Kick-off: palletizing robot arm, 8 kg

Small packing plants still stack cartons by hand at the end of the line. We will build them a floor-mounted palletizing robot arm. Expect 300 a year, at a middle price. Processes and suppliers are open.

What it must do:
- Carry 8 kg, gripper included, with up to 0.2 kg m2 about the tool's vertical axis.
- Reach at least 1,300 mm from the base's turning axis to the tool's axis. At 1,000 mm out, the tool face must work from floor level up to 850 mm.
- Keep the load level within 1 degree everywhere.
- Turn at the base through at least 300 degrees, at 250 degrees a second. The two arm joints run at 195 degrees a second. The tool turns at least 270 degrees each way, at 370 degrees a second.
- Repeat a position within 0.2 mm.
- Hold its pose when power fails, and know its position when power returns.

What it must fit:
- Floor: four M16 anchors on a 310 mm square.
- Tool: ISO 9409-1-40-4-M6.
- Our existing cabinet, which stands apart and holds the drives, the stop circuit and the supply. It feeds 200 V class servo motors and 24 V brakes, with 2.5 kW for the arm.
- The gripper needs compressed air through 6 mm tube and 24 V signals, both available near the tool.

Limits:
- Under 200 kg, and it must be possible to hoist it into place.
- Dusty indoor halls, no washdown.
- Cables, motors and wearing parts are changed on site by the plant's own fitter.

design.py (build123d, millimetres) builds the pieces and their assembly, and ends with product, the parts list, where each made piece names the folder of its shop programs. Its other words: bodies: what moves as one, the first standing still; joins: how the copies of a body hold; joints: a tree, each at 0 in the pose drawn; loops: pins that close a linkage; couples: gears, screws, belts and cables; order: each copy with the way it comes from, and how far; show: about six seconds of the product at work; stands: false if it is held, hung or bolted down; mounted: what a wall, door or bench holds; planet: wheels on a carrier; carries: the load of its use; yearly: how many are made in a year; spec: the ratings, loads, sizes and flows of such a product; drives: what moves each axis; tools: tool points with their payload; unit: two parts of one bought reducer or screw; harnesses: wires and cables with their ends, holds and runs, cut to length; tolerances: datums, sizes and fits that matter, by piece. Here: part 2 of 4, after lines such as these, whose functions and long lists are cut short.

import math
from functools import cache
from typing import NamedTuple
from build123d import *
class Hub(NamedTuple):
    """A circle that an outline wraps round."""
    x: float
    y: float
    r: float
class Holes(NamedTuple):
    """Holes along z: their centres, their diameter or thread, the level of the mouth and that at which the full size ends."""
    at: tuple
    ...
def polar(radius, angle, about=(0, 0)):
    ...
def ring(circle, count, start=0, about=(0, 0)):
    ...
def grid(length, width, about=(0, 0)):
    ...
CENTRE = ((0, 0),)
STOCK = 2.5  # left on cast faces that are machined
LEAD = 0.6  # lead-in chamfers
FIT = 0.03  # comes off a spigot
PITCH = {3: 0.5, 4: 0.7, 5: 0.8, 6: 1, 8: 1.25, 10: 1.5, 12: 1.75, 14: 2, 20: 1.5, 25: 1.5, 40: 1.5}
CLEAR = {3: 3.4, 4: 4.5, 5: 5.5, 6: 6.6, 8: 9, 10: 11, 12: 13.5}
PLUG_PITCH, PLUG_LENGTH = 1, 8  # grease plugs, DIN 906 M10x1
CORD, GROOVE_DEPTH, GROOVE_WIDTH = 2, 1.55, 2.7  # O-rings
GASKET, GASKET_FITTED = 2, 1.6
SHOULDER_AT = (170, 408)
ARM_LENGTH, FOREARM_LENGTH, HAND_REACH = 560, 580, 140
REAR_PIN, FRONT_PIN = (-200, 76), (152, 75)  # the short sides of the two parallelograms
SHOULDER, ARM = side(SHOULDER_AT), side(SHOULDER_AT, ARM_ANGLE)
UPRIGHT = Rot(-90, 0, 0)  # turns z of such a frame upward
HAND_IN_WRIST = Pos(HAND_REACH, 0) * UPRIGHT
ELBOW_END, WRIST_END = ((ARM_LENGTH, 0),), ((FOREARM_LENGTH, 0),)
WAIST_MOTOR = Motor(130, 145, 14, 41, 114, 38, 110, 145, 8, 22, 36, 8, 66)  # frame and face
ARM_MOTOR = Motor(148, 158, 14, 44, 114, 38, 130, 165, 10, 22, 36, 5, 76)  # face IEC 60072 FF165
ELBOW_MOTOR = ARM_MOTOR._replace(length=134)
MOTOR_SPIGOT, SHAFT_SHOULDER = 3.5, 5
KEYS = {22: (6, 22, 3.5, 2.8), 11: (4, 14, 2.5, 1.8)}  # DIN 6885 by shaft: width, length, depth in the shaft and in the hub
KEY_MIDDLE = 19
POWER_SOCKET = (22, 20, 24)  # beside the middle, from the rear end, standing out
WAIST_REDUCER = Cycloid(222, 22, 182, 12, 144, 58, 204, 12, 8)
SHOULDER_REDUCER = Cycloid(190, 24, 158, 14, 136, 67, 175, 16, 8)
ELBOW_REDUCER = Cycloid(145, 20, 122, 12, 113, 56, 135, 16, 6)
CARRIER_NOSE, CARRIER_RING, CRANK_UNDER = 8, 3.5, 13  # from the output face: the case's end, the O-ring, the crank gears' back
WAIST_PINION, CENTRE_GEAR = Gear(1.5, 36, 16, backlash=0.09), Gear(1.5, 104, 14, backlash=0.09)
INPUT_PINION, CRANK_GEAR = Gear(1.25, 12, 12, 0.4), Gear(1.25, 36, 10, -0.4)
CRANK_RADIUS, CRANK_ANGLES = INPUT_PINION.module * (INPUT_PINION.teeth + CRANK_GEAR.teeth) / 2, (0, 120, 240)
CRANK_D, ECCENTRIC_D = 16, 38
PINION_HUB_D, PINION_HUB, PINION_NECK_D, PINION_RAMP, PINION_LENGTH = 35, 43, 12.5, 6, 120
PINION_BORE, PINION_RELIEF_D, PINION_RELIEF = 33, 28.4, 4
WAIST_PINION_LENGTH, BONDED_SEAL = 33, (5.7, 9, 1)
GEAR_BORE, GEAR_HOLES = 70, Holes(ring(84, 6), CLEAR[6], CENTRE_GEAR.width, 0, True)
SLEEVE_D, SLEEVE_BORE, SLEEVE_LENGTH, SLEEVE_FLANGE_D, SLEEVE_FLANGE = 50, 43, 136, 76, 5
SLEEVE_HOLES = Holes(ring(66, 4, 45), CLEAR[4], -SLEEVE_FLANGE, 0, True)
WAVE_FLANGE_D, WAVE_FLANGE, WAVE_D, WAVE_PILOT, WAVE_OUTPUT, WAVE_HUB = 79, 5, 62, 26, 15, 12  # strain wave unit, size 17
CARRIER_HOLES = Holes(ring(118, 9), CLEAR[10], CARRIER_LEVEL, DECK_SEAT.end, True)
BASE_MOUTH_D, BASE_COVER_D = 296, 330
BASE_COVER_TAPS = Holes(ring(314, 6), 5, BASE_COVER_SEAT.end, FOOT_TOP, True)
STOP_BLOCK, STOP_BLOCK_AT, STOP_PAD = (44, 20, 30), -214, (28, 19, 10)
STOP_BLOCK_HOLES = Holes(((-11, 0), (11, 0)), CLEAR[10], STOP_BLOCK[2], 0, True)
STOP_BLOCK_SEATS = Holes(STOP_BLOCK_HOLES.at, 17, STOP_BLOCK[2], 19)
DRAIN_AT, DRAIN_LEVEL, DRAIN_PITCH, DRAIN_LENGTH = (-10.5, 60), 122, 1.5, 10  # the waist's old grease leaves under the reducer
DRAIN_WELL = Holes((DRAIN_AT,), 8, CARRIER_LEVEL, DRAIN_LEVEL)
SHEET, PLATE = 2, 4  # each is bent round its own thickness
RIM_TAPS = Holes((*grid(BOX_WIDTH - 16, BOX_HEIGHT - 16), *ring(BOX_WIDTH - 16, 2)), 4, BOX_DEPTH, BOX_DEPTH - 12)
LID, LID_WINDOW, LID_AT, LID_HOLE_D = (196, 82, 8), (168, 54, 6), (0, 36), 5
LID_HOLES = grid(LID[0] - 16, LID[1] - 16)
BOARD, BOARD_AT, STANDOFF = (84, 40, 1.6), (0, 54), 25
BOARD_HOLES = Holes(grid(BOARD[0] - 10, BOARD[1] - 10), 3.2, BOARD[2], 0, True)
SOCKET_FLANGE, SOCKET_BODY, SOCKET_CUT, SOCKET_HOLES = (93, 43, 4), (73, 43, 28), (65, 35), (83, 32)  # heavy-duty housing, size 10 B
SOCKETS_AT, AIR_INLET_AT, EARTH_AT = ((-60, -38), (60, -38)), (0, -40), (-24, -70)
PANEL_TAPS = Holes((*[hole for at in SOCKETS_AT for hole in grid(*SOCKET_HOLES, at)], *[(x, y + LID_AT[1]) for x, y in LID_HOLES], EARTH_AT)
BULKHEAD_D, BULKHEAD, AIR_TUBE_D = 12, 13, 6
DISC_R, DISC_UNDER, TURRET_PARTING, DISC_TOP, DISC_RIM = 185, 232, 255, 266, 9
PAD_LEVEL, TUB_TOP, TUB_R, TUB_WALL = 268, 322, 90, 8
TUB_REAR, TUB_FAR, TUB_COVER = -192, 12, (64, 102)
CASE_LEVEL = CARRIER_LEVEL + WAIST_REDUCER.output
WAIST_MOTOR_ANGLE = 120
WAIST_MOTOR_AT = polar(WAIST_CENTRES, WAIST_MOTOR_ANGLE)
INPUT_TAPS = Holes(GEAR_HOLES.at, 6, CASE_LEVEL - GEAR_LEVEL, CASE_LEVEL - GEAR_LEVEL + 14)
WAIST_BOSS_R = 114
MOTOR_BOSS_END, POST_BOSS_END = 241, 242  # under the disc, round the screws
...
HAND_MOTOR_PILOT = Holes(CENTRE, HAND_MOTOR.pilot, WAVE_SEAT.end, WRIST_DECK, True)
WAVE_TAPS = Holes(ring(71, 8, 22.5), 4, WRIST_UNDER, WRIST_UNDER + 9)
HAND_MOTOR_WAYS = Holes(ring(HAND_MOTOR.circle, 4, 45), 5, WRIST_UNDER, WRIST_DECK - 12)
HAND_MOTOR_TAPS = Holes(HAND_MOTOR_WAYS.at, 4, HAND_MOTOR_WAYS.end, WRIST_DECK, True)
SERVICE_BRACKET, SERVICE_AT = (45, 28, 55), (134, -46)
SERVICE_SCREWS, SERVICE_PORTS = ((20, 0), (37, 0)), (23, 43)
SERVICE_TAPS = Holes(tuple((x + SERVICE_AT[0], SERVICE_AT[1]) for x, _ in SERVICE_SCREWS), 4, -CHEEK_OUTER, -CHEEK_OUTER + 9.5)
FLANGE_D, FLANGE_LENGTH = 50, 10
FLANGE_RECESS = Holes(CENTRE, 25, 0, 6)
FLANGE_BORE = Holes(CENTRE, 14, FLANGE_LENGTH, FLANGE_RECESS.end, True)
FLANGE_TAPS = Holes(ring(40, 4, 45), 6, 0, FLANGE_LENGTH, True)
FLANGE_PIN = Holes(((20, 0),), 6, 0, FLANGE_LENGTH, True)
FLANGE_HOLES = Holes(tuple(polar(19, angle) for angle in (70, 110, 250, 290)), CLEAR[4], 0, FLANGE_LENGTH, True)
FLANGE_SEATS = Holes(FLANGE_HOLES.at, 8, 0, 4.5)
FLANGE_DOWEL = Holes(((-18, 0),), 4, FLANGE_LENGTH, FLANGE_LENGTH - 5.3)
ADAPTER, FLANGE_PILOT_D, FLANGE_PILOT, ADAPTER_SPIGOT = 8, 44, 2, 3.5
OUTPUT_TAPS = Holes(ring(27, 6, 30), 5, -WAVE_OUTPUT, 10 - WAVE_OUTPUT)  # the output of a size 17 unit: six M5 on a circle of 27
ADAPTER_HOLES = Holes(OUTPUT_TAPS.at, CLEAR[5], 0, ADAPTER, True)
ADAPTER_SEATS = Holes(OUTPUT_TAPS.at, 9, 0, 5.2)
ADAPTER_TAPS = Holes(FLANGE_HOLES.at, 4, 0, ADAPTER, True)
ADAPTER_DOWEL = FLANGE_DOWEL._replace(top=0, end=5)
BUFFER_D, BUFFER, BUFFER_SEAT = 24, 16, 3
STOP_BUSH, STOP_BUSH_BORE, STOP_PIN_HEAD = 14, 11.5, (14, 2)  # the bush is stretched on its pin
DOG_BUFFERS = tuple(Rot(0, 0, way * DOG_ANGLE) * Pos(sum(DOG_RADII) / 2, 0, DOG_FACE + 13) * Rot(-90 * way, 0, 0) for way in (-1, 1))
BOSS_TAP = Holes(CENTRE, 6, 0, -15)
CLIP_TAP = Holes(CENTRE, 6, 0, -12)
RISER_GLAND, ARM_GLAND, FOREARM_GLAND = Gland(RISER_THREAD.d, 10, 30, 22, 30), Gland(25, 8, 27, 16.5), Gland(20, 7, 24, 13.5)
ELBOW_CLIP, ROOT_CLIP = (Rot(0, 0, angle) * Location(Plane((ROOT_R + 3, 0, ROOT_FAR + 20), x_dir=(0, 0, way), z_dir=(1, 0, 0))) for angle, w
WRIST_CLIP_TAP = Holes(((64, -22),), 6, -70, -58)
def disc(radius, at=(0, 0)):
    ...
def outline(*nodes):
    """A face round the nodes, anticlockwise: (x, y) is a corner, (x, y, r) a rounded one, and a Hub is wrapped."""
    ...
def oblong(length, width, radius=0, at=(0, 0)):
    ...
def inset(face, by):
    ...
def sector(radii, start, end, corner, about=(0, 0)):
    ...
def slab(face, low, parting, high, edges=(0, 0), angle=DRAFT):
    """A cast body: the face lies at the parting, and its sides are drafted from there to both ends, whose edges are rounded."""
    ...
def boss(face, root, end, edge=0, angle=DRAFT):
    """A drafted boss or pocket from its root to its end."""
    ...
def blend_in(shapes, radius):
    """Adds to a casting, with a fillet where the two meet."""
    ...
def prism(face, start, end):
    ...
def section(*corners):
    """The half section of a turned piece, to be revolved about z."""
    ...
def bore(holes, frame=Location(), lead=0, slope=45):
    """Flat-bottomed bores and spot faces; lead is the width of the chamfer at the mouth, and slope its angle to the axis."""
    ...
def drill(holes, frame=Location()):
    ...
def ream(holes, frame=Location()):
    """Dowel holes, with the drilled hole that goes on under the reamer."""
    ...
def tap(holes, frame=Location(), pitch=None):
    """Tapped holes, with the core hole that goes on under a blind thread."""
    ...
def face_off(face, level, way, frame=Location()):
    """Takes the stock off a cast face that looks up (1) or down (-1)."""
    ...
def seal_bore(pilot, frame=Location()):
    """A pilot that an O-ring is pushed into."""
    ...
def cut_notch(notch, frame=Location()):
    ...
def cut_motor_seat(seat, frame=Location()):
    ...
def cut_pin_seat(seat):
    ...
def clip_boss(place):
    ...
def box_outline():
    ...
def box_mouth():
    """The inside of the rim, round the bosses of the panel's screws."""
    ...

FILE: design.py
@cache
def shoulder_housing():
    """The barrel on its pedestal, with the two stop lugs, about the shoulder's axis."""
    foot = TURRET_PARTING - SHOULDER_AT[1]
    front = ((30, foot), (44, foot + 9, 14), (74, -80, 30))
    with BuildPart() as housing:
        add(slab(outline(Hub(0, 0, HOUSING_R), (-HOUSING_R - 2, foot - 20, 8), (0, foot - 20, 8), *front[1:]), HOUSING_FAR + 1, HOUSING_PARTING, HOUSING_NEAR, (4, 4)))
        split(bisect_by=Plane((0, foot, 0), z_dir=(0, 1, 0)))
        add(boss(disc(HOUSING_R - 6), HOUSING_FAR + 1, HOUSING_FAR - STOCK))
        for angle, way in zip(SHOULDER_STOPS, (-1, 1)):
            lug = [polar(100, angle), (*polar(134, angle), 2), (*polar(134, angle + 4 * way), 4), polar(102, angle + 28 * way)]
            add(prism(outline(*lug[::way]), 6, HOUSING_NEAR - 1))
        with BuildPart():  # the front wall flares out to the disc's rim
            extrude(Pos(0, 0, 20) * outline((-12, foot), *front[:2], (70, -88), (52, -88), (22, foot + 12, 12), (-12, foot + 12)), 64, dir=(0, 0, 1))
            flare = outline((foot - 5, 0), (-88, 0), (-88, HOUSING_NEAR - 2), (-104, 56, 30), (foot + 14, 83, 12), (foot - 5, 83))
            extrude(Plane.YZ * flare, 100, both=True, mode=Mode.INTERSECT)
        add(clip_boss(UPRIGHT * Pos(0, SHOULDER_PLUG.at[0][1], HOUSING_R + 1)))
        add(boss(disc(SHOULDER_RECESS.d / 2 - STOCK), HOUSING_NEAR + 0.2, SHOULDER_RECESS.end + STOCK, 3), mode=Mode.SUBTRACT)
        add(boss(disc(SHOULDER_PILOT.d / 2 - STOCK), HOUSING_NEAR, HOUSING_WEB, 6), mode=Mode.SUBTRACT)
        add(prism(disc(SHOULDER_RECESS.d / 2 + 2), HOUSING_NEAR, 90), mode=Mode.SUBTRACT)
        pocket = outline((-96, foot + 16, 6), (30, foot + 16, 6), (42, -108, 4), (-52, -116, 90), (-96, -62, 5))
        add(boss(pocket, HOUSING_FAR - 4, HOUSING_NEAR - 14), mode=Mode.SUBTRACT)  # lightens the pedestal
    return housing.part


def turret_pads():
    """The faces that carry the waist motor and the rod post."""
    motor = Pos(WAIST_MOTOR_AT) * Rot(0, 0, WAIST_MOTOR_ANGLE) * oblong(WAIST_MOTOR.frame + 2, WAIST_MOTOR.frame + 2, 20)
    return motor, oblong(POST_FOOT[0] + 2, POST_FOOT[2], 11, (POST_X, -POST_MIDDLE))


@cache
def turret_casting():
    with BuildPart() as turret:
        add(slab(disc(DISC_R), DISC_UNDER - STOCK, TURRET_PARTING, DISC_TOP, (0, 4)))
        add(slab(oblong(60, TUB_FAR + TUB_R, 5, (TUB_REAR + 30, TUB_COVER_AT[1])), TURRET_PARTING - 3, TURRET_PARTING, DISC_TOP))
        with BuildPart(mode=Mode.SUBTRACT):  # the underside is hollow between the rim and the bosses
            add(boss(disc(DISC_R - DISC_RIM), DISC_UNDER - STOCK, TURRET_PARTING, 4))
        blend_in(boss(disc(WAIST_BOSS_R), TURRET_PARTING + 2, CASE_LEVEL - STOCK), 4)
        blend_in(boss(disc(PINION_POCKET.d / 2 + 9, WAIST_MOTOR_AT), TURRET_PARTING + 2, PINION_POCKET.end - 7, 5), 3)
        add(boss(disc(GEAR_ROOM_R), CASE_LEVEL - STOCK, GEAR_ROOM_TOP, 4), mode=Mode.SUBTRACT)
        for at in WAIST_MOTOR_TAPS.at:  # the outer two run into the rim
            add(boss(disc(16, at), TURRET_PARTING, MOTOR_BOSS_END, 2) if math.hypot(*at) > GEAR_ROOM_R else boss(disc(11, at), TURRET_PARTING, 247, 2))
        rib = boss(oblong(*FEED_RIB, (FEED_RIB_AT, 0)), TURRET_PARTING, FEED_RIB_END, 3)  # feeds those two as they freeze
        add([Pos(WAIST_MOTOR_AT) * Rot(0, 0, WAIST_MOTOR_ANGLE + turn) * rib for turn in (-45, 45)])
        add([boss(oblong(22, 56, 10, at), TURRET_PARTING, POST_BOSS_END, 3) for at in TURRET_DOWELS.at])
        flank = ((STRIKER_END, STRIKER_WIDTH / 2, 3), (DISC_R + 5, STRIKER_WIDTH / 2, 10), (DISC_R - 7, STRIKER_WIDTH / 2 + 18))
        add(slab(outline(*flank, *[(x, -y, *r) for x, y, *r in flank[::-1]]), DISC_UNDER + 1, TURRET_PARTING, DISC_TOP - 2))  # meets the waist's stop
        # the tub
        with BuildPart():
            add(boss(outline((TUB_REAR + 0.5, 0.5 - TUB_R, 6), (TUB_R, 0.5 - TUB_R, TUB_R - 5), (TUB_R, 0), (-110, 0), (-110, TUB_FAR - 0.5, 3), (TUB_REAR + 0.5, TUB_FAR - 0.5, 6)), DISC_TOP, TUB_TOP + STOCK, angle=1.1))
            near, rear, far = TUB_WALL - TUB_R, TUB_REAR + TUB_WALL, TUB_FAR - TUB_WALL
            hollow = outline((rear, near, 6), (-near, near, TUB_R - 5 - TUB_WALL), (-near, 30), (-124, 30), (-124, far, 3), (rear, far, 6))
            add(boss(hollow, TUB_TOP + STOCK, DISC_TOP - 1), mode=Mode.SUBTRACT)
            add([boss(disc(7.5, at), DISC_TOP, TUB_TOP + STOCK) for at in TUB_TAPS.at])
            add(boss(disc(TUB_FEEDER_R, TUB_FEEDER_AT), DISC_TOP, TUB_TOP + STOCK))
        add([boss(pad, DISC_TOP - 3, RISER_PAD) for pad in (disc(WAIST_SEAL_SEAT.d / 2 + 8), RISER_TURN * inset(oblong(*RISER_FOOT), -1))])
        for pad in turret_pads():
            add(boss(pad, DISC_TOP - 3, PAD_LEVEL + STOCK))
        blend_in([boss(disc(14, at), DISC_TOP - 3, EYE_TAPS.top + STOCK, angle=8) for at in EYE_TAPS.at], 3)
        add(SHOULDER * shoulder_housing())
    return turret.part


def make_turret():
    with BuildPart() as turret:
        add(turret_casting())
        face_off(disc(WAIST_BOSS_R + 1), CASE_LEVEL, -1)
        revolve(section((DISC_R - 15, DISC_UNDER), (DISC_R + 5, DISC_UNDER), (DISC_R + 5, DISC_UNDER - 5), (DISC_R - 15, DISC_UNDER - 5)), mode=Mode.SUBTRACT)
        for pad in turret_pads():
            face_off(pad, PAD_LEVEL, 1)
        for at in EYE_TAPS.at:
            face_off(disc(16, at), EYE_TAPS.top, 1)
        face_off(oblong(TUB_COVER[0] + 12, TUB_COVER[1] + 30, at=TUB_COVER_AT), TUB_TOP, 1)
        seal_bore(WAIST_PILOT)
        for seat in (WAIST_SEAL_SEAT, WAIST_MOTOR_PILOT):
            bore(seat, lead=LEAD)
        bore(SLEEVE_WAY)
        bore(PINION_POCKET)
        for taps in (WAIST_CASE_TAPS, WAIST_MOTOR_TAPS, POST_TAPS, EYE_TAPS, TUB_TAPS):
            tap(taps)
        ream(TURRET_DOWELS)
        tap(RISER_TAPS, RISER_TURN)
        tap(WAIST_PLUG, pitch=PLUG_PITCH)
        tap(SHOULDER_PLUG, pitch=PLUG_PITCH)
        drill(SHOULDER_GREASE_WAY)
        bore(TUB_PORT, SHOULDER)
        face_off(disc(HOUSING_R), HOUSING_FAR, -1, SHOULDER)
        bore(SHOULDER_RECESS, SHOULDER)
        seal_bore(SHOULDER_PILOT, SHOULDER)
        tap(SHOULDER_CASE_TAPS, SHOULDER)
        cut_motor_seat(SHOULDER_MOTOR_SEAT, SHOULDER)
        cut_notch(TURRET_NOTCH)
        cut_notch(HOUSING_NOTCH, SHOULDER)
    return turret.part


@cache
def post_casting():
    def across(level, half, far):
        lean = math.tan(math.radians(2))
        near_half, far_half = half - lean * (POST_NEAR - POST_MIDDLE), half - lean * (POST_MIDDLE - far)
        return UPRIGHT * Pos(0, 0, level) * outline((-near_half, -POST_NEAR, 6), (near_half, -POST_NEAR, 6), (half, -POST_MIDDLE), (far_half, -far, 6), (-far_half, -far, 6), (-half, -POST_MIDDLE))

    with BuildPart() as post:
        loft([across(POST_UNDER + 10, 25, 99), across(0, 19, 114)], ruled=True)
        height = POST_FOOT[1] + STOCK + 1.8
        add(slab(oblong(POST_FOOT[0], height, 2, (0, POST_UNDER - STOCK + height / 2)), POST_MIDDLE - POST_FOOT[2] / 2, POST_MIDDLE, POST_MIDDLE + POST_FOOT[2] / 2 + 1))
        blend_in(slab(disc(POST_HEAD_R), 112, POST_MIDDLE, POST_FACE + STOCK, (4, 0)), 3)
        lean = math.tan(math.radians(1.1))
        ridge = POST_FLAT + lean * (POST_FACE - POST_MIDDLE) / 2
        flat = outline((ridge - 60 * lean, POST_MIDDLE - 60), (30, POST_MIDDLE - 60), (30, POST_MIDDLE + 60), (ridge - 60 * lean, POST_MIDDLE + 60), (ridge, POST_MIDDLE))
        extrude(Rot(0, 0, POST_FLAT_ANGLE) * (Plane.XZ * flat), 11, both=True, mode=Mode.SUBTRACT)
        add(UPRIGHT * Pos(PIP_AT, -POST_MIDDLE) * Solid.revolve(section((0, 10), (6.5, 10), (6, PIP_TOP, 1), (0, PIP_TOP)), 360, Axis.Z))
        add(boss(oblong(22, 34, 5, (TIE_TAPS.at[0][0] + 3, TIE_BRACKET_AT[1])), POST_NEAR - 4, TIE_TAPS.top + STOCK))
        add(boss(oblong(19, 92, 9, (0, -126)), POST_NEAR + 1, POST_NEAR - 3, 3, 25), mode=Mode.SUBTRACT)
    return post.part


def make_rod_post():
    with BuildPart() as post:
        add(post_casting())
        face_off(oblong(120, 80, at=(0, -POST_MIDDLE)), POST_UNDER, -1, UPRIGHT)
        face_off(disc(25), POST_FACE, 1)
        face_off(disc(30, TIE_BRACKET_AT), TIE_TAPS.top, 1)
        drill(POST_HOLES, UPRIGHT)
        bore(POST_SEATS, UPRIGHT)
        ream(POST_DOWELS, UPRIGHT)
        cut_pin_seat(POST_PIN_SEAT)
        tap(TIE_TAPS)
    return post.part


def arm_outline():
    return outline(Hub(0, 0, HUB_R), *[(x, -y, r) for x, y, r in ARM_WAIST], Hub(ARM_LENGTH, 0, HEAD_R), *ARM_WAIST[::-1])


def arm_beam(wall):
    """The crowned beam, or with a wall the room inside it."""
    face = inset(arm_outline(), wall) if wall else arm_outline()
    plan = outline((ARM_CROWN[-1][0], 0), (ARM_CROWN[0][0], 0), *[(x, z - wall, *blend) for x, z, *blend in ARM_CROWN])
    with BuildPart() as beam:
        add(slab(face, ARM_INNER + wall, ARM_PARTING, 160, (10 - 0.8 * wall, 0)))
        extrude(Plane.XZ * plan, 100, both=True, mode=Mode.INTERSECT)
        flanks = beam.faces().filter_by(lambda f: abs(f.normal_at().Z) < 0.1).edges()
        fillet(flanks.filter_by(lambda e: min(v.Z for v in e.vertices()) > ARM_PARTING + 1), 13 - wall)
    return beam.part


@cache
def arm_skin():
    with BuildPart() as skin:
        add(arm_beam(0))
        add(boss(outline(*ARM_PANEL), ARM_CROWN[1][1], ARM_PANEL_FLOOR, 4, 12), mode=Mode.SUBTRACT)
        fillet(skin.edges(Select.NEW), 3)
        add([boss(disc(9, (x, way * y)), top - 6, top, 1, 8) for x, y, top in ARM_PADS for way in (-1, 1)])
        blend_in(boss(disc(HUB_R - 0.6), ARM_PARTING, HUB_FACE - STOCK), 4)
        blend_in(boss(disc(HEAD_R - 0.6, ELBOW_END[0]), ARM_PARTING, HEAD_FACE - STOCK), 4)
        blend_in(boss(sector(DOG_RADII, -DOG_ANGLE - 1.5, DOG_ANGLE + 1.5, 3), ARM_PARTING, DOG_FACE), 4)  # carries the shoulder's buffers
        add(boss(oblong(*DOG_WEB, ((HUB_R + DOG_RADII[0]) / 2, 0)), ARM_INNER + 1, DOG_WEB_END, 3))
        add(boss(sector(ELBOW_LUG_RADII, *ELBOW_LUG_ANGLES, 4, ELBOW_END[0]), ARM_INNER + 1, HEAD_FACE + 3, 2))
        blend_in([boss(oblong(ARM_COVER[0] + 4, ARM_COVER[1] + 4, 12, at), ARM_INNER + 1, ARM_COVER_FACE - STOCK, angle=20) for at in ARM_HATCHES], 2.5)
        for seat in (HUB_BORE, HEAD_BORE):
            add(boss(disc(seat.d / 2 - STOCK, seat.at[0]), seat.top - STOCK, seat.end - STOCK, 3), mode=Mode.SUBTRACT)
    return skin.part


@cache
def arm_room():
    with BuildPart() as room:
        add(arm_beam(ARM_WALL))
        add(boss(inset(outline(*ARM_PANEL), -ARM_WALL), ARM_CROWN[1][1], ARM_PANEL_FLOOR - ARM_WALL, 8, 12), mode=Mode.SUBTRACT)
        for floor, radius in ((HUB_FLOOR, HUB_R - 2), (HEAD_FLOOR, HEAD_R - 3)):
            add(boss(disc(radius, floor.at[0]), ARM_INNER, floor.top, 2), mode=Mode.SUBTRACT)
        add(boss(disc(10, ARM_EARTH_TAP.at[0]), ARM_PANEL_FLOOR, ARM_EARTH_TAP.top - STOCK, angle=6), mode=Mode.SUBTRACT)
        add([boss(outline(*window), HUB_FLOOR.top + 4, ARM_CROWN[1][1] + 20, angle=1.1) for window in (HUB_WINDOW, HEAD_WINDOW)])
        add([boss(oblong(*ARM_COVER, 10, at), ARM_INNER + ARM_WALL, ARM_SEAT_BACK, angle=45) for at in ARM_HATCHES])
        add([boss(oblong(*ARM_HATCH, 14, at), ARM_PARTING, ARM_INNER - 25) for at in ARM_HATCHES])
    return room.part


def make_lower_arm():
    with BuildPart() as arm:
        add(arm_skin())
        add(arm_room(), mode=Mode.SUBTRACT)
        face_off(disc(HUB_R + 2), HUB_FACE, -1)
        face_off(disc(HEAD_R + 2, ELBOW_END[0]), HEAD_FACE, -1)
        for at in ARM_HATCHES:
            face_off(oblong(ARM_COVER[0] + 6, ARM_COVER[1] + 6, at=at), ARM_COVER_FACE, -1)
        face_off(disc(12, ARM_EARTH_TAP.at[0]), ARM_EARTH_TAP.top, -1)
        for seat in (HUB_BORE, HEAD_BORE, HUB_FLOOR, HEAD_FLOOR, *SCREW_ROOMS, HUB_SMALL_SEATS, HUB_SPARE_SEATS):
            bore(seat)
        for pilot in (HUB_PILOT, HEAD_PILOT):
            seal_bore(pilot)
        bore(SHAFT_PILOT, lead=LEAD)
        for holes in (HUB_SMALL, HUB_LARGE, HEAD_HOLES, HEAD_WELL):
            drill(holes)
        for taps in (SHAFT_TAPS, ARM_COVER_TAPS, ARM_EARTH_TAP, HUB_SPARE_TAPS):
            tap(taps)
        tap(HUB_PLUG, pitch=PLUG_PITCH)
        bore(HEAD_PLUG_FACE, UPRIGHT)
        tap(HEAD_PLUG, UPRIGHT, PLUG_PITCH)
        drill(HEAD_GREASE_WAY, UPRIGHT)
        for notch in ARM_NOTCHES:
            cut_notch(notch)
        for way, place in zip((-1, 1), DOG_BUFFERS):
            add(Rot(0, 0, way * DOG_ANGLE) * prism(oblong(40, 16, at=(sum(DOG_RADII) / 2, way * 8)), DOG_FACE - 1, DOG_FACE + BUFFER_D + 3), mode=Mode.SUBTRACT)
            tap(BOSS_TAP, place)
    return arm.part


def forearm_beam(wall):
    """The arched beam, or with a wall the room inside it."""
    (x0, far, r0), (x1, half, r1) = FOREARM_FLARE
    face = inset(outline(*FOREARM_OUTLINE), wall) if wall else outline(*FOREARM_OUTLINE)
    plan = outline((-100, far + wall), (x0, far + wall, r0), (x1, half + wall, r1), (700, half + wall), (700, -half - wall), (-100, -half - wall))
    with BuildPart() as beam:
        add(slab(face, far - 5, 0, FOREARM_HALF + 5))
        extrude(Plane.XZ * plan, 100, both=True, mode=Mode.INTERSECT)
        flanks = beam.faces().filter_by(lambda f: abs(f.normal_at().Z) < 0.1).edges()
        fillet(flanks.filter_by(lambda e: min(abs(v.Z) for v in e.vertices()) > 1), 9 - wall / 1.5)
    return beam.part


@cache
def forearm_skin():
    with BuildPart() as skin:
        add(forearm_beam(0))
        add(slab(disc(ROOT_R - 0.6), ROOT_FAR - STOCK, 0, ROOT_NEAR + STOCK))
        add(slab(disc(TIP_R - 3, WRIST_END[0]), -TIP_FACE - STOCK, 0, TIP_FACE + STOCK))
        add([slab(disc(15, at), ROOT_FAR - STOCK, ROOT_FAR + 20, ROOT_FAR + 32, (0, 8)) for at in ELBOW_MOTOR_SEAT[3].at])
        add([slab(outline(Hub(x * 0.8, y * 0.8, 15), Hub(x, y, 13)), -6, 0, ROOT_NEAR + STOCK, (4, 0)) for x, y in STOP_PIN_HOLES.at])
        blend_in([slab(oblong(PAD_SIZE[0], 20, 2, (x, top + STOCK - 10)), -PAD_SIZE[1] / 2, 0, PAD_SIZE[1] / 2) for x, top in FOREARM_PADS], 3)
        add(slab(oblong(20, 14, 2, (ELBOW_NIPPLE.at[0][0], ELBOW_NIPPLE.top + STOCK - 7)), -25, 0, 3))
        add([clip_boss(ELBOW_CLIP), clip_boss(ROOT_CLIP)])
        add(boss(outline(*FOREARM_PANEL), FOREARM_HALF + 0.5, FOREARM_HALF - 1.5, angle=45), mode=Mode.SUBTRACT)
        add(boss(disc(ELBOW_RECESS.d / 2 - STOCK), ROOT_NEAR + STOCK, ELBOW_SEAT + STOCK, 3), mode=Mode.SUBTRACT)
    return skin.part


@cache
def forearm_rooms():
    """The cable way along the beam, and the grease room behind the reducer"""
    with BuildPart() as room:
        add(forearm_beam(FOREARM_WALL))
        add([prism(disc(ROOT_R + 26), -60, 60), prism(disc(TIP_R + 2, WRIST_END[0]), -60, 60)], mode=Mode.SUBTRACT)
        add([boss(oblong(*FOREARM_HATCH, 12, at), 0, -FOREARM_HALF - 30) for at in FOREARM_HATCHES])
    return room.part, slab(disc(ELBOW_PILOT.d / 2 - STOCK), ROOT_WEB, ELBOW_SEAT, ROOT_NEAR + 30, (6, 0))


def make_forearm():
    with BuildPart() as forearm:
        add(forearm_skin())
        add(forearm_rooms(), mode=Mode.SUBTRACT)
        face_off(disc(ROOT_R + 30), ROOT_NEAR, 1)
        face_off(disc(ROOT_R + 30), ROOT_FAR, -1)
        for seat, way in zip(TIP_SEATS, (1, -1)):
            face_off(disc(TIP_R, WRIST_END[0]), seat.top, way)
            bore(seat, lead=LEAD)
        bore(TIP_BORE)
        bore(ELBOW_RECESS)
        seal_bore(ELBOW_PILOT)
        cut_motor_seat(ELBOW_MOTOR_SEAT)
        tap(ELBOW_CASE_TAPS)
        tap(FOREARM_COVER_TAPS)
        ream(STOP_PIN_HOLES)
        for (x, top), taps in zip(FOREARM_PADS, PAD_TAPS):
            face_off(disc(24, (x, 0)), top, 1, UPRIGHT)
            tap(taps, UPRIGHT)
        face_off(disc(24, ELBOW_NIPPLE.at[0]), ELBOW_NIPPLE.top, 1, UPRIGHT)
        for place in (ELBOW_CLIP, ROOT_CLIP):
            tap(CLIP_TAP, place)
        cut_notch(ROOT_NOTCH)
        tap(ELBOW_NIPPLE, UPRIGHT, PLUG_PITCH)
        drill(ELBOW_GREASE_WAY, UPRIGHT)
    return forearm.part


@cache
def rocker_casting():
    with BuildPart() as rocker:
        add(slab(outline(*ROCKER_OUTLINE), ROCKER_BACK, ROCKER_PARTING, ROCKER_FRONT, (3, 3)))
        add([boss(outline(*pocket), ROCKER_FRONT, ROCKER_FRONT - 5, 2.5, 10) for pocket in ROCKER_POCKETS], mode=Mode.SUBTRACT)
        add(boss(outline(*ROCKER_POCKETS[0]), ROCKER_BACK, ROCKER_BACK + 5, 2.5, 10), mode=Mode.SUBTRACT)
        blend_in(boss(outline(*HORN_OUTLINE), ROCKER_BACK + 1, HORN_END, 1.5, HORN_DRAFT), 4)
        blend_in(slab(disc(ROCKER_BOSS_R), ROCKER_BOSS[0] - STOCK, ROCKER_PARTING, ROCKER_BOSS[1] + STOCK), 5)
        for at, face in ((REAR_PIN, POST_FACE), (FRONT_PIN, ROCKER_TIP_FACE)):
            add(slab(disc(ROCKER_TIP_R, at), LONG_PIN_BORE.end, ROCKER_PARTING, face + STOCK, (2, 0)))
    return rocker.part

def make_rocker():
    with BuildPart() as rocker:
        add(rocker_casting())
        for seat, way in zip(ROCKER_SEATS, (1, -1)):
            face_off(disc(ROCKER_BOSS_R + 1), seat.top, way)
            bore(seat, lead=LEAD)
        bore(ROCKER_BORE)
        face_off(disc(ROCKER_TIP_R + 1, REAR_PIN), POST_FACE, 1)
        face_off(disc(ROCKER_TIP_R + 1, FRONT_PIN), ROCKER_TIP_FACE, 1)
        cut_pin_seat(ROCKER_PIN_SEAT)
        cut_pin_seat((LONG_PIN_BORE, LONG_PIN_TAPS))
        tap(CAP_TAPS)
    return rocker.part


@cache
def wrist_skin():
    deck = WRIST_DECK + 3
    with BuildPart() as skin:
        add(slab(outline(*WRIST_WALL), -CHEEK_OUTER, CHEEK_INNER, CHEEK_OUTER, (5, 7), 1.1))
        with BuildPart(mode=Mode.SUBTRACT):  # the far side is open above the deck, but for the front wall's return
            add(boss(outline((-10, 60), (50, 12, 30), (84, deck, 30), (HAND_REACH + 35, deck, 4), (HAND_REACH + 35, 130), (-10, 130)), -CHEEK_OUTER - 1, CHEEK_INNER, angle=1.1))
            extrude(Plane.YZ.offset(HAND_REACH + 25) * outline((deck, -CHEEK_OUTER - 1), (130, -CHEEK_OUTER - 1), (130, 30), (96, 30), (86, 8, 20), (deck + 1, 2, 28)), 40, dir=(1, 0, 0))
        add(slab(disc(CHEEK_R + 0.5), -CHEEK_FACE - STOCK, CHEEK_INNER, CHEEK_FACE + STOCK, angle=1.1))
        add(boss(disc(ROCKER_TIP_R, FRONT_PIN), CHEEK_INNER, LUG_FACE + STOCK))
        blend_in(boss(disc(11, WRIST_CLIP_TAP.at[0]), 2 - CHEEK_OUTER, WRIST_CLIP_TAP.top, angle=5), 3)
        add(boss(outline(*WRIST_WINDOW), CHEEK_OUTER + 1, CHEEK_INNER, angle=5), mode=Mode.SUBTRACT)
    return skin.part


def wrist_gap():
    """The fork's gap, in which the forearm's tip swings."""
    return prism(outline(*WRIST_GAP), -CHEEK_INNER, CHEEK_INNER)


def make_wrist_housing():
    with BuildPart() as wrist:
        add(wrist_skin())
        add(wrist_gap(), mode=Mode.SUBTRACT)
        for way in (1, -1):
            face_off(disc(CHEEK_R + 2), way * CHEEK_FACE, way)
            bore(CHEEK_BORES._replace(top=way * CHEEK_FACE, end=0), lead=LEAD)
        face_off(disc(ROCKER_TIP_R + 1, FRONT_PIN), LUG_FACE, 1)
        cut_pin_seat(WRIST_PIN_SEAT)
        bore(WRIST_EARTH_SEAT)
        for taps in (WRIST_SHAFT_TAPS, WRIST_SPARE_TAPS, WRIST_CLIP_TAP, WRIST_EARTH_TAP, SERVICE_TAPS):
            tap(taps)
        drill(WRIST_MARK)
        face_off(oblong(220, 120), WRIST_UNDER, -1, HAND_IN_WRIST)
        add(HAND_IN_WRIST * prism(oblong(*HAND_MOTOR_SEAT), WRIST_DECK, WRIST_DECK + 30), mode=Mode.SUBTRACT)
        seal_bore(WAVE_SEAT, HAND_IN_WRIST)
        ream(WRIST_ZERO, HAND_IN_WRIST)
        bore(HAND_MOTOR_PILOT, HAND_IN_WRIST)
        tap(WAVE_TAPS, HAND_IN_WRIST)
        drill(HAND_MOTOR_WAYS, HAND_IN_WRIST)
        tap(HAND_MOTOR_TAPS, HAND_IN_WRIST)
    return wrist.part


# ======== Gears, shafts and other turned pieces

def gear_face(gear):
    """Involute teeth of 20 degrees, the first on the x axis."""
    m, z, pressure = gear.module, gear.teeth, math.radians(20)
    pitch = m * z / 2
    base, root, tip = pitch * math.cos(pressure), pitch + m * (gear.shift - 1.25), tip_radius(gear)
    thick = m * (math.pi / 2 + 2 * gear.shift * math.tan(pressure)) - gear.backlash

    def half(r):
        roll = math.acos(min(base / r, 1))
        return math.degrees(thick / (2 * pitch) + math.tan(pressure) - pressure - math.tan(roll) + roll)

    start = max(base, root + 0.4 * m)
    flank = [(root, half(start) + math.degrees(0.36 * m / root)), *[(r, half(r)) for r in (start + (tip - start) * k / 3 for k in range(4))]]
    edges = []
    for k in range(z):
        up, down = ([polar(r, 360 * k / z + way * a) for r, a in flank] for way in (-1, 1))
        edges += [Edge.make_spline(up), Edge.make_three_point_arc(up[-1], polar(tip, 360 * k / z), down[-1]), Edge.make_spline(down[::-1]),
                  Edge.make_line(down[0], polar(root, 360 * (k + 1) / z - flank[0][1]))]
    return Face(Wire(edges))


def tip_radius(gear):
    return gear.module * (gear.teeth / 2 + 1 + gear.shift)


def cut_keyway(shaft, start, end):
    width, _, _, depth = KEYS[shaft]
    add(prism(oblong(shaft / 2 + depth, width, at=((shaft / 2 + depth) / 2, 0)), start, end), mode=Mode.SUBTRACT)


def input_pinion_profile():
    r, hub, neck, tip, hole = ARM_MOTOR.shaft / 2, PINION_HUB_D / 2, PINION_NECK_D / 2, tip_radius(INPUT_PINION), CLEAR[5] / 2
    teeth, relief = PINION_LENGTH - INPUT_PINION.width, PINION_BORE - PINION_RELIEF
    return ((r, 0, 0.5), (hub, 0, 0.5), (hub, PINION_HUB - 4), (hub - 1.5, PINION_HUB), (neck, PINION_HUB, 3), (neck, teeth - PINION_RAMP), (tip, teeth), (tip, PINION_LENGTH),
            (hole, PINION_LENGTH), (hole, PINION_BORE), (PINION_RELIEF_D / 2, PINION_BORE), (PINION_RELIEF_D / 2, relief), (r, relief))


def cut_teeth(gear, start, end):
    add(prism(disc(tip_radius(gear) + 1) - gear_face(gear), start, end), mode=Mode.SUBTRACT)


@cache
def make_input_pinion():
    """Reaches through the shoulder's or the elbow's reducer to its crank gears; the lip seal runs on its hub."""
    with BuildPart() as pinion:
        revolve(section(*input_pinion_profile()))
        cut_teeth(INPUT_PINION, PINION_LENGTH - INPUT_PINION.width - PINION_RAMP - 1, PINION_LENGTH)
        cut_keyway(ARM_MOTOR.shaft, 0, PINION_BORE - 1)
    return pinion.part


def waist_pinion_profile():
    r, tip, teeth = WAIST_MOTOR.shaft / 2, tip_radius(WAIST_PINION), WAIST_PINION_LENGTH - WAIST_PINION.width
    return ((r, 0, 0.5), (PINION_HUB_D / 2, 0, 0.5), (PINION_HUB_D / 2, teeth, 1), (tip, teeth), (tip, WAIST_PINION_LENGTH), (r, WAIST_PINION_LENGTH))


def make_waist_pinion():
    with BuildPart() as pinion:
        revolve(section(*waist_pinion_profile()))
        cut_teeth(WAIST_PINION, WAIST_PINION_LENGTH - WAIST_PINION.width, WAIST_PINION_LENGTH)
        cut_keyway(WAIST_MOTOR.shaft, 0, WAIST_PINION_LENGTH)
    return pinion.part


def centre_gear_profile():
    return ((GEAR_BORE / 2, 0, LEAD), (tip_radius(CENTRE_GEAR), 0), (tip_radius(CENTRE_GEAR), CENTRE_GEAR.width), (GEAR_BORE / 2, CENTRE_GEAR.width, LEAD))


def make_centre_gear():
    with BuildPart() as gear:
        extrude(gear_face(CENTRE_GEAR), CENTRE_GEAR.width, dir=(0, 0, 1))
        for face in (0, CENTRE_GEAR.width):
            bore(Holes(CENTRE, GEAR_BORE, face, CENTRE_GEAR.width / 2, True), lead=LEAD)
        drill(GEAR_HOLES)
    return gear.part


def sleeve_profile():
    r = SLEEVE_D / 2 - FIT / 2
    return ((SLEEVE_BORE / 2, -SLEEVE_FLANGE, 2), (SLEEVE_FLANGE_D / 2, -SLEEVE_FLANGE, 0.5), (SLEEVE_FLANGE_D / 2, 0, 0.5), (r, 0), (r, SLEEVE_LENGTH - 3), (r - 1.2, SLEEVE_LENGTH), (SLEEVE_BORE / 2, SLEEVE_LENGTH, 1))


def make_cable_sleeve():
    with BuildPart() as sleeve:
        revolve(section(*sleeve_profile()))
        drill(SLEEVE_HOLES)
    return sleeve.part


def riser_profile():
    core, run_out = (RISER_THREAD.d - PITCH[RISER_THREAD.d]) / 2, RISER_THREAD.end - 4
    return ((RISER_BORE / 2, 0, 2), (RISER_D / 2, 0), (RISER_D / 2, RISER_LENGTH), (core, RISER_LENGTH, 1), (core, run_out), (RISER_BORE / 2, run_out - 1))


def make_cable_riser():
    """Stands on the turret over the sleeve, shuts the base's cable room, and lets the harness twist freely inside it"""
    with BuildPart() as riser:
        revolve(section(*riser_profile()))
        bore(RISER_THREAD)
    return riser.part


def rocker_shaft_profile():
    spigot, journal, middle, boss_end = (SHAFT_PILOT.d - FIT) / 2, JOURNAL_D / 2, ROCKER_MIDDLE - HEAD_FLOOR.end, ROCKER_BOSS[0] - HEAD_FLOOR.end
    return ((0, -4), (spigot, -4, LEAD), (spigot, 0), (SHAFT_FLANGE_D / 2, 0, 0.5), (SHAFT_FLANGE_D / 2, SHAFT_FLANGE, 0.5), (SHAFT_STEM_D / 2, SHAFT_FLANGE, 1.5), (SHAFT_STEM_D / 2, boss_end - 2, 1),
            (SEAL_LAND_D / 2, boss_end - 2, 1), (SEAL_LAND_D / 2, middle - BEARING_SPAN, 0.5), (journal, middle - BEARING_SPAN), (journal, SHAFT_END, 1), (0, SHAFT_END))


def make_rocker_shaft():
    with BuildPart() as shaft:
        revolve(section(*rocker_shaft_profile()))
        drill(SHAFT_HOLES)
        tap(SHAFT_END_TAP)
    return shaft.part


def rocker_cap_profile():
    spigot = BEARING_D / 2 - 0.05
    return ((0, 1), (spigot - 3, 1), (spigot - 3, -CAP_SPIGOT), (spigot, -CAP_SPIGOT, LEAD), (spigot, 0), (CAP_D / 2, 0), (CAP_D / 2, CAP, 0.5), (CAP_DISH_D / 2, CAP), (CAP_DISH_D / 2, CAP + 2, 0.5), (0, CAP + 2))


def make_rocker_cap():
    with BuildPart() as cap:
        revolve(section(*rocker_cap_profile()))
        drill(CAP_HOLES)
        tap(CAP_PLUG, pitch=PLUG_PITCH)
    return cap.part


def wrist_shaft_profile():
    land, journal, step, end = (SEAL_LAND_D - FIT) / 2, JOURNAL_D / 2, BEARING_SPAN - CHEEK_FACE, WRIST_SHAFT_END - CHEEK_FACE
    return ((0, end), (journal, end, 1), (journal, step), (land, step, 0.5), (land, 0), (WRIST_CAP_D / 2, 0), (WRIST_CAP_D / 2, WRIST_CAP, 0.5), (0, WRIST_CAP))


def make_wrist_shaft():
    with BuildPart() as shaft:
        revolve(section(*wrist_shaft_profile()))
        drill(WRIST_SHAFT_HOLES)
        tap(WRIST_END_TAP)
    return shaft.part


def wrist_cap_profile():
    land, socket, end, floor = (SEAL_LAND_D - FIT) / 2, (JOURNAL_D + FIT) / 2, BEARING_SPAN - CHEEK_FACE - CAP_GAP, -WRIST_SHAFT_END - CHEEK_FACE + 1
    return ((socket, end, 0.3), (land, end, 0.5), (land, 0), (WRIST_CAP_D / 2, 0), (WRIST_CAP_D / 2, WRIST_CAP, 0.5), (CLEAR[8] / 2, WRIST_CAP), (CLEAR[8] / 2, floor), (socket, floor))


def make_wrist_cap():
    """Slides in the far cheek and clamps the inner rings on the shaft"""
    with BuildPart() as cap:
        revolve(section(*wrist_cap_profile()))
    return cap.part


def spacer_profile():
    hole, land, collar = BEARING_BORE / 2 + 0.1, SEAL_LAND_D / 2, SHOULDER_BORE / 2 - 0.4
    return ((hole, 0), (land, 0), (land, 2), (collar, 2, 0.5), (collar, SPACER - 2, 0.5), (land, SPACER - 2), (land, SPACER), (hole, SPACER))


@cache
def make_bearing_spacer():
    """Its collar centres it in the housing until the shaft comes; it is ground to the measured gap between its cones, less the preload."""
    with BuildPart() as spacer:
        revolve(section(*spacer_profile()))
    return spacer.part


def washer_profile():
    return ((CLEAR[8] / 2, 0), (WASHER_D / 2, 0, 0.5), (WASHER_D / 2, WASHER, 0.5), (CLEAR[8] / 2, WASHER))


@cache
def make_end_washer():
    with BuildPart() as washer:
        revolve(section(*washer_profile()))
    return washer.part


def pin_end(reach, stem):
    """From the stem's shoulder along the journal that carries a rod end's ball."""
    journal = (ROD_D - 0.02) / 2
    return ((stem, reach - BALL_WIDTH / 2, 1), (journal, reach - BALL_WIDTH / 2), (journal, reach + BALL_WIDTH / 2 - 0.5, LEAD), (0, reach + BALL_WIDTH / 2 - 0.5))


def pin_tap(reach):
    return Holes(CENTRE, 6, reach + BALL_WIDTH / 2 - 0.5, reach + BALL_WIDTH / 2 - 0.5 - PIN_TAP)


def rod_pin_profile():
    spigot = (PIN_SPIGOT_D - FIT) / 2
    return ((0, -PIN_SPIGOT), (spigot, -PIN_SPIGOT, LEAD), (spigot, 0), (PIN_FLANGE_D / 2, 0), (PIN_FLANGE_D / 2, PIN_FLANGE, 0.5), (PIN_STEM_D / 2, PIN_FLANGE, 0.8), *pin_end(PIN_REACH, PIN_STEM_D / 2))


@cache
def make_rod_pin():
    with BuildPart() as pin:
        revolve(section(*rod_pin_profile()))
        drill(PIN_HOLES)
        tap(pin_tap(PIN_REACH))
    return pin.part


def through_pin_profile():
    stem = (PIN_STEM_D - FIT) / 2
    return ((0, -PIN_FLANGE), (PIN_FLANGE_D / 2, -PIN_FLANGE, 0.5), (PIN_FLANGE_D / 2, 0), (stem, 0), *pin_end(LONG_PIN_REACH, stem))


def make_through_pin():
    """Passes through the rocker's front tip to the rod behind it."""
    with BuildPart() as pin:
        revolve(section(*through_pin_profile()))
        drill(LONG_PIN_HOLES)
        tap(pin_tap(LONG_PIN_REACH))
    return pin.part


def stop_pin_profile():
    r, head, top, tip = (STOP_PIN_HOLES.d - FIT) / 2, STOP_PIN_HEAD[0] / 2, STOP_BUSH + STOP_PIN_HEAD[1], STOP_PIN_HOLES.end - STOP_PIN_HOLES.top + 1
    return ((0, tip), (r, tip, LEAD), (r, STOP_BUSH), (head, STOP_BUSH), (head, top, 1), (0, top))


@cache
def make_stop_pin():
    """Carries a bush that stops the elbow; a new bush is pushed on over the head."""
    with BuildPart() as pin:
        revolve(section(*stop_pin_profile()))
    return pin.part


def rod_length(centres):
    return centres - 2 * (EYE_SHANK - ROD_ENGAGED)


def levelling_rod(centres):
    """Threaded right-hand at z = 0 and left-hand at the other end, so that turning it sets the flange level."""
    with BuildPart() as rod:
        extrude(disc(ROD_D / 2), rod_length(centres))
        chamfer(rod.edges().filter_by(GeomType.CIRCLE), ROD_CHAMFER)
    return rod.part


def make_rear_rod():
    return levelling_rod(ARM_LENGTH)


def make_front_rod():
    return levelling_rod(FOREARM_LENGTH)


def flange_profile():
    recess, hole, rim = FLANGE_RECESS.d / 2, FLANGE_BORE.d / 2, FLANGE_D / 2
    return ((hole, FLANGE_RECESS.end), (recess, FLANGE_RECESS.end), (recess, 0, LEAD), (rim, 0, LEAD), (rim, FLANGE_LENGTH, 0.2), (hole, FLANGE_LENGTH, 0.4))


def make_tool_flange():
    with BuildPart() as flange:
        revolve(section(*flange_profile()))
        drill(FLANGE_HOLES)
        bore(FLANGE_SEATS)
        tap(FLANGE_TAPS)
        ream(FLANGE_PIN)
        ream(FLANGE_DOWEL)
    return flange.part


def adapter_profile():
    spigot, pilot, rim, top = (FLANGE_BORE.d - FIT) / 2, FLANGE_PILOT_D / 2, FLANGE_D / 2, ADAPTER + FLANGE_PILOT
    return ((0, -ADAPTER_SPIGOT), (spigot, -ADAPTER_SPIGOT, 0.4), (spigot, 0), (rim, 0, 0.2), (rim, top, 0.3), (pilot, top, 0.4), (pilot, ADAPTER), (0, ADAPTER))


def make_flange_adapter():
    with BuildPart() as adapter:
        revolve(section(*adapter_profile()))
        drill(ADAPTER_HOLES)
        bore(ADAPTER_SEATS)
        tap(ADAPTER_TAPS)
        ream(ADAPTER_DOWEL)
    return adapter.part


def make_stop_block():
    with BuildPart() as block:
        extrude(oblong(*STOP_BLOCK[:2]), STOP_BLOCK[2], dir=(0, 0, 1))
        drill(STOP_BLOCK_HOLES)
        bore(STOP_BLOCK_SEATS)
    return block.part


# ======== Sheet

def plate(face, thickness, *openings):
    with BuildPart() as sheet:
        with BuildSketch():
            add(face)
            if openings:
                add(openings, mode=Mode.SUBTRACT)
        extrude(amount=thickness)
    return sheet.part


def discs(d, centres):
    return [disc(d / 2, at) for at in centres]


def bent_strip(path, width, thickness=SHEET):
    """Sheet bent along a path (x, z) of its middle, and as wide to both sides of y = 0."""
    with BuildPart() as strip:
        with BuildSketch(Plane.XZ):
            with BuildLine():
                FilletPolyline(*path, radius=1.5 * thickness)
            trace(line_width=thickness)
        extrude(amount=width / 2, both=True)
    return strip.part


def make_connector_panel():
    with BuildPart() as panel:
        add(plate(box_outline(), PLATE, *discs(LID_HOLE_D, RIM_TAPS.at), *[oblong(*SOCKET_CUT, 2, at) for at in SOCKETS_AT], oblong(*LID_WINDOW, LID_AT), disc(BULKHEAD_D / 2 + 0.2, AIR_INLET_AT)))
        tap(PANEL_TAPS)
    return panel.part


def make_panel_gasket():
    return plate(box_outline(), GASKET, box_mouth(), *discs(LID_HOLE_D, RIM_TAPS.at))


def make_battery_lid():
    return plate(oblong(*LID), PLATE, *discs(LID_HOLE_D, LID_HOLES))


def make_lid_gasket():
    return plate(oblong(*LID), GASKET, oblong(*LID_WINDOW), *discs(LID_HOLE_D, LID_HOLES))


def riser_foot(thickness):
    return plate(oblong(*RISER_FOOT), thickness, disc(RISER_D / 2 + 0.2), *discs(CLEAR[5], RISER_TAPS.at))


def make_riser_foot():
    return riser_foot(PLATE)


def make_riser_gasket():
    return riser_foot(GASKET)


def make_base_cover():
    return plate(disc(BASE_COVER_D / 2), SHEET, *discs(CLEAR[5], BASE_COVER_TAPS.at))


def make_tub_cover():
    return plate(oblong(*TUB_COVER, 6), SHEET, *discs(CLEAR[4], TUB_COVER_HOLES))


def slotted(size, corner, gland, y):
    """A cover's outline, with a slot by which it goes over the laid harness, which is changed whole."""
    r, top, corners = gland.d / 2 + 0.2, size[1] / 2, [(*at, corner) for at in grid(*size)]
    return outline(*corners[:3], (r, top, 2), (r, y - r, r - 0.5), (-r, y - r, r - 0.5), (-r, top, 2), corners[3])


@cache
def make_arm_cover():
    return plate(slotted(ARM_COVER, 10, ARM_GLAND, ARM_GLAND_AT[1]), SHEET, *discs(CLEAR[4], ARM_COVER_HOLES))


@cache
def make_forearm_cover():
    return plate(slotted(FOREARM_COVER, 7, FOREARM_GLAND, 0), SHEET, *discs(CLEAR[4], FOREARM_COVER_HOLES))


@cache
def make_stop_pad():
    return plate(oblong(*STOP_PAD[:2], 2), STOP_PAD[2])


def make_tie_bracket():
    """Takes the ties of a user's hose at the foot of the post."""
    length, width, leg = TIE_BRACKET
    with BuildPart() as bracket:
        add(bent_strip([(0, PLATE / 2), (length - PLATE / 2, PLATE / 2), (length - PLATE / 2, PLATE - leg)], width, PLATE))
        drill(TIE_HOLES)
        drill(TIE_HOLES._replace(at=TIE_SCREWS))
    return bracket.part


def make_service_bracket():
    """Carries the tool's air port and signal socket"""
    length, width, leg = SERVICE_BRACKET
    with BuildPart() as bracket:
        add(bent_strip([(length, PLATE / 2), (PLATE / 2, PLATE / 2), (PLATE / 2, leg)], width, PLATE))
        drill(Holes(SERVICE_SCREWS, CLEAR[4], PLATE, 0, True))
        drill(Holes(tuple((0, z) for z in SERVICE_PORTS), BULKHEAD_D + 0.4, PLATE, 0, True), Location(Plane.YZ))
    return bracket.part


def make_encoder_board():
    return plate(oblong(*BOARD[:2]), BOARD[2], *discs(BOARD_HOLES.d, BOARD_HOLES.at))


# ======== Bought motors and reducers

def socket_places(motor):
    """The mouths of the power and the encoder socket: place, diameter."""
    beside, back, out = (size * motor.frame / ARM_MOTOR.frame for size in POWER_SOCKET)
    return ((-motor.frame / 2 - out, beside, back - motor.length), motor.shaft + 1), ((-motor.frame / 2 - out, -beside / 2, -motor.length - motor.cap / 2), 0.6 * motor.shaft + 5)


def rotor_span(motor):
    return -0.68 * motor.length, -motor.flange - 6


@cache
def make_motor_stator(motor):
    half, (rear, front) = motor.frame / 2, rotor_span(motor)
    with BuildPart() as stator:
        with BuildSketch():
            RectangleRounded(motor.frame, motor.frame, motor.frame / 9)
        extrude(amount=-motor.length)
        with BuildSketch(Plane.XY.offset(-motor.flange)):
            with GridLocations(2 * motor.notch + half, 2 * motor.notch + half, 2, 2):
                RectangleRounded(half, half, motor.screw)
        extrude(amount=-motor.length, mode=Mode.SUBTRACT)
        if motor.frame > 100:  # cooling ribs
            with BuildSketch(Plane.XY.offset(-motor.flange - 6)):
                with PolarLocations(half, 4), GridLocations(0, motor.notch / 4, 1, 7):
                    Rectangle(14, 6)
            extrude(amount=motor.flange + 12 - motor.length, mode=Mode.SUBTRACT)
            add(prism(disc(motor.frame) - oblong(motor.frame - 1.6, motor.frame - 1.6), 5 - motor.length, 4 - motor.length), mode=Mode.SUBTRACT)  # the end shield's seam
        if motor.frame == ARM_MOTOR.frame:  # sunk screws beside the ribs
            bore(Holes(tuple((way * y, 10 - motor.length) for way in (-1, 1) for y in (57, 66)), 4, motor.notch, motor.notch - 4), Location(Plane.YZ))
        revolve(section((0, 0), ((motor.pilot - FIT) / 2, 0), ((motor.pilot - FIT) / 2, MOTOR_SPIGOT, 0.5), (0, MOTOR_SPIGOT)))
        journal, gap = motor.shaft / 2 + 2.03, motor.rotor / 2 + 0.5
        revolve(section((0, 5), (journal, 5), (journal, front + 0.1), (gap, front + 0.1), (gap, rear - 0.1), (journal, rear - 0.1), (journal, rear - 8), (0.33 * motor.frame, rear - 8), (0.33 * motor.frame, -motor.length), (0, -motor.length)), mode=Mode.SUBTRACT)
        (x, y, z), d = socket_places(motor)[0]
        extrude(Plane.YZ.offset(x) * disc(d / 2, (y, z)), -x - 0.85 * half)
        if motor == ELBOW_MOTOR:  # the brake's terminal lid
            extrude(Plane.XZ.offset(half - 8) * oblong(44, 34, 4, (0, -110)), 21)
        cut_face_groove(motor.pilot + 3, 0, -1)
        drill(Holes(ring(motor.circle, 4, 45), CLEAR[motor.screw], 0, -motor.flange, True))
    return stator.part


@cache
def make_motor_rotor(motor):
    (rear, front), r = rotor_span(motor), motor.shaft / 2
    width, length, depth, _ = KEYS[motor.shaft]
    with BuildPart() as rotor:
        revolve(section((0, motor.shaft_end), (r - 0.01, motor.shaft_end, LEAD), (r - 0.01, SHAFT_SHOULDER), (r + 2, SHAFT_SHOULDER), (r + 2, front), (motor.rotor / 2, front), (motor.rotor / 2, rear),
                        (r + 2, rear), (r + 2, -motor.length - 6), (0.25 * motor.cap_d, -motor.length - 6), (0.25 * motor.cap_d, -motor.length - 8), (0, -motor.length - 8)))
        with BuildSketch(Plane.YZ.offset(r - depth)), Locations((0, KEY_MIDDLE)):
            SlotOverall(length, width, rotation=90)
        extrude(amount=width, mode=Mode.SUBTRACT)
        bore(shaft_tap(motor))
    return rotor.part


def shaft_tap(motor):
    return Holes(CENTRE, motor.end_screw, motor.shaft_end, motor.shaft_end - 18)


@cache
def make_motor_brake(motor):
    r, top = motor.shaft / 2 + 2.5, rotor_span(motor)[0] - 8
    with BuildPart() as brake:
        revolve(section((r, 2 - motor.length), (0.33 * motor.frame, 2 - motor.length, 1), (0.33 * motor.frame, top), (r, top)))
    return brake.part


@cache
def make_motor_encoder(motor):
    """The encoder in its cap, round the rotor's code disc."""
    r, end = motor.cap_d / 2, -motor.length - motor.cap
    with BuildPart() as encoder:
        extrude(Pos(0, 0, end) * disc(r), motor.cap)
        fillet(encoder.faces().sort_by(Axis.Z)[0].edges(), motor.cap / 6)
        (x, y, z), d = socket_places(motor)[1]
        extrude(Plane.YZ * disc(d / 2, (y, z)), x)
        add(prism(disc(0.6 * r), -motor.length - 9, -motor.length), mode=Mode.SUBTRACT)
    return encoder.part


def cut_face_groove(ring_bore, level, way):
    middle = (ring_bore + CORD) / 2
    revolve(section(*grid(GROOVE_WIDTH, GROOVE_DEPTH, (middle, level + way * GROOVE_DEPTH / 2))), mode=Mode.SUBTRACT)


def cut_pilot_groove(d, level):
    revolve(section(*grid(2 * GROOVE_DEPTH, GROOVE_WIDTH, (d / 2, level))), mode=Mode.SUBTRACT)


@cache
def make_reducer_case(unit):
    """The pin ring, with the outer races of the two angular-contact bearings."""
    pilot, bore_r, end = (unit.pilot_d - FIT) / 2, unit.carrier_d / 2 + 0.03, unit.output - CARRIER_NOSE
    with BuildPart() as case:
        revolve(section((bore_r, -unit.pilot), (pilot, -unit.pilot, 1), (pilot, 0), (unit.flange_d / 2, 0, 0.5), (unit.flange_d / 2, unit.flange, 0.5), (pilot, unit.flange), (pilot, end, 1), (bore_r, end),
                        (bore_r, unit.flange + 6), (bore_r - 6, unit.flange + 6), (bore_r - 6, 0), (bore_r, 0)))
        cut_pilot_groove(unit.pilot_d, -unit.pilot / 2)
        drill(Holes(ring(unit.circle, unit.screws), CLEAR[unit.screw], unit.flange, 0, True))
    return case.part


def carrier_body(unit, bore_d):
    r = (unit.carrier_d - FIT) / 2
    revolve(section((bore_d / 2, 1 - unit.pilot), (r, 1 - unit.pilot), (r, -0.05), (r - 6.5, -0.05), (r - 6.5, unit.flange + 6.05), (r, unit.flange + 6.05), (r, unit.output, 0.8), (bore_d / 2, unit.output, 0.5)))


def carrier_taps(unit):
    patterns = {WAIST_REDUCER: ((CARRIER_HOLES.at, 10, 20), (SLEEVE_HOLES.at, 4, 10)), SHOULDER_REDUCER: ((HUB_SMALL.at, 8, 19), (HUB_LARGE.at, 12, 22)), ELBOW_REDUCER: ((ELBOW_SCREWS, 8, 16),)}
    return [Holes(at, d, unit.output, unit.output - depth) for at, d, depth in patterns[unit]]


@cache
def make_reducer_carrier(unit):
    cranks = tuple(polar(CRANK_RADIUS, angle) for angle in CRANK_ANGLES)
    with BuildPart() as carrier:
        carrier_body(unit, 24)
        cut_pilot_groove(unit.carrier_d, unit.output - CARRIER_RING)
        bore(Holes(CENTRE, PINION_HUB_D + 3, 1 - unit.pilot, 0))
        bore(Holes(cranks, 2 * tip_radius(CRANK_GEAR) + 1, unit.output, unit.output - CRANK_UNDER - 0.1))
        add([Pos(at) * Solid.revolve(crank_section(unit, 0.03), 360, Axis.Z) for at in cranks], mode=Mode.SUBTRACT)
        for taps in carrier_taps(unit):
            bore(taps)
    return carrier.part


def crank_section(unit, play):
    r, throw, top = CRANK_D / 2 + play, ECCENTRIC_D / 2 + play, unit.output - CRANK_UNDER
    return section((0, 2 - unit.pilot - play), (r, 2 - unit.pilot - play), (r, 4 - play), (throw, 4 - play), (throw, unit.flange + play), (r, unit.flange + play), (r, top), (0, top))


@cache
def make_reducer_crank(unit):
    with BuildPart() as crank:
        revolve(crank_section(unit, 0))
        extrude(Pos(0, 0, unit.output - CRANK_UNDER) * gear_face(CRANK_GEAR), CRANK_GEAR.width, dir=(0, 0, 1))
    return crank.part


def waist_input_section(inner, top, play=0):
    r = 39 + play
    return section((inner, top), (r, top), (r, 4 - play), (r + 5, 4 - play), (r + 5, 26 + play), (r, 26 + play), (r, 42 + play), (inner, 42 + play))


def make_waist_carrier():
    with BuildPart() as carrier:
        carrier_body(WAIST_REDUCER, SLEEVE_D)
        revolve(waist_input_section(0, -WAIST_REDUCER.pilot, FIT), mode=Mode.SUBTRACT)
        cut_face_groove(SLEEVE_D + 4, WAIST_REDUCER.output, -1)
        x, y = DRAIN_AT
        bore(Holes(((x, -y),), DRAIN_WELL.d, WAIST_REDUCER.output, WAIST_REDUCER.flange))  # the grease's way from the discs to the output face
        add(prism(oblong(10, 36, at=(x, 8 - y)), WAIST_REDUCER.flange - 8, WAIST_REDUCER.flange + 2), mode=Mode.SUBTRACT)
        for taps in carrier_taps(WAIST_REDUCER):
            bore(taps)
    return carrier.part


def make_waist_input():
    """The reducer's hollow input shaft, on which the centre gear is screwed."""
    seat, inner, spigot = INPUT_TAPS.top, SLEEVE_D / 2 + 3, (GEAR_BORE - FIT) / 2
    with BuildPart() as shaft:
        revolve(waist_input_section(inner, seat))
        revolve(section((inner, seat - 8), (spigot, seat - 8, LEAD), (spigot, seat), (49, seat), (49, seat + 16), (inner, seat + 16)))
        bore(INPUT_TAPS)
    return shaft.part


def make_wave_case():
    """Circular spline and the outer ring of the crossed roller bearing."""
    r, inner = (WAVE_D - FIT) / 2, FLANGE_PILOT_D / 2 + 0.03
    end = FLANGE_PILOT + 0.5 - WAVE_OUTPUT
    with BuildPart() as case:
        revolve(section((inner, end), (r, end, 0.5), (r, -WAVE_FLANGE), (WAVE_FLANGE_D / 2, -WAVE_FLANGE), (WAVE_FLANGE_D / 2, 0), (r, 0), (r, WAVE_PILOT, 1), (inner, WAVE_PILOT), (inner, 0.05), (inner + 4, 0.05), (inner + 4, -8.05), (inner, -8.05)))
        cut_pilot_groove(WAVE_D, WAVE_PILOT / 2)
        drill(Holes(WAVE_TAPS.at, CLEAR[4], 0, -WAVE_FLANGE, True))
    return case.part


def make_wave_output():
    """Flexspline and the inner ring of the crossed roller bearing."""
    r = (FLANGE_PILOT_D - FIT) / 2
    with BuildPart() as output:
        revolve(section((0, -WAVE_OUTPUT), (r, -WAVE_OUTPUT, 0.5), (r, -8), (r + 4, -8), (r + 4, 0), (r, 0), (r, WAVE_PILOT - 1), (r - 1, WAVE_PILOT - 1), (r - 1, 2), (0, 2)))
        bore(OUTPUT_TAPS)
        bore(FLANGE_DOWEL._replace(top=-WAVE_OUTPUT, end=5.5 - WAVE_OUTPUT))
    return output.part
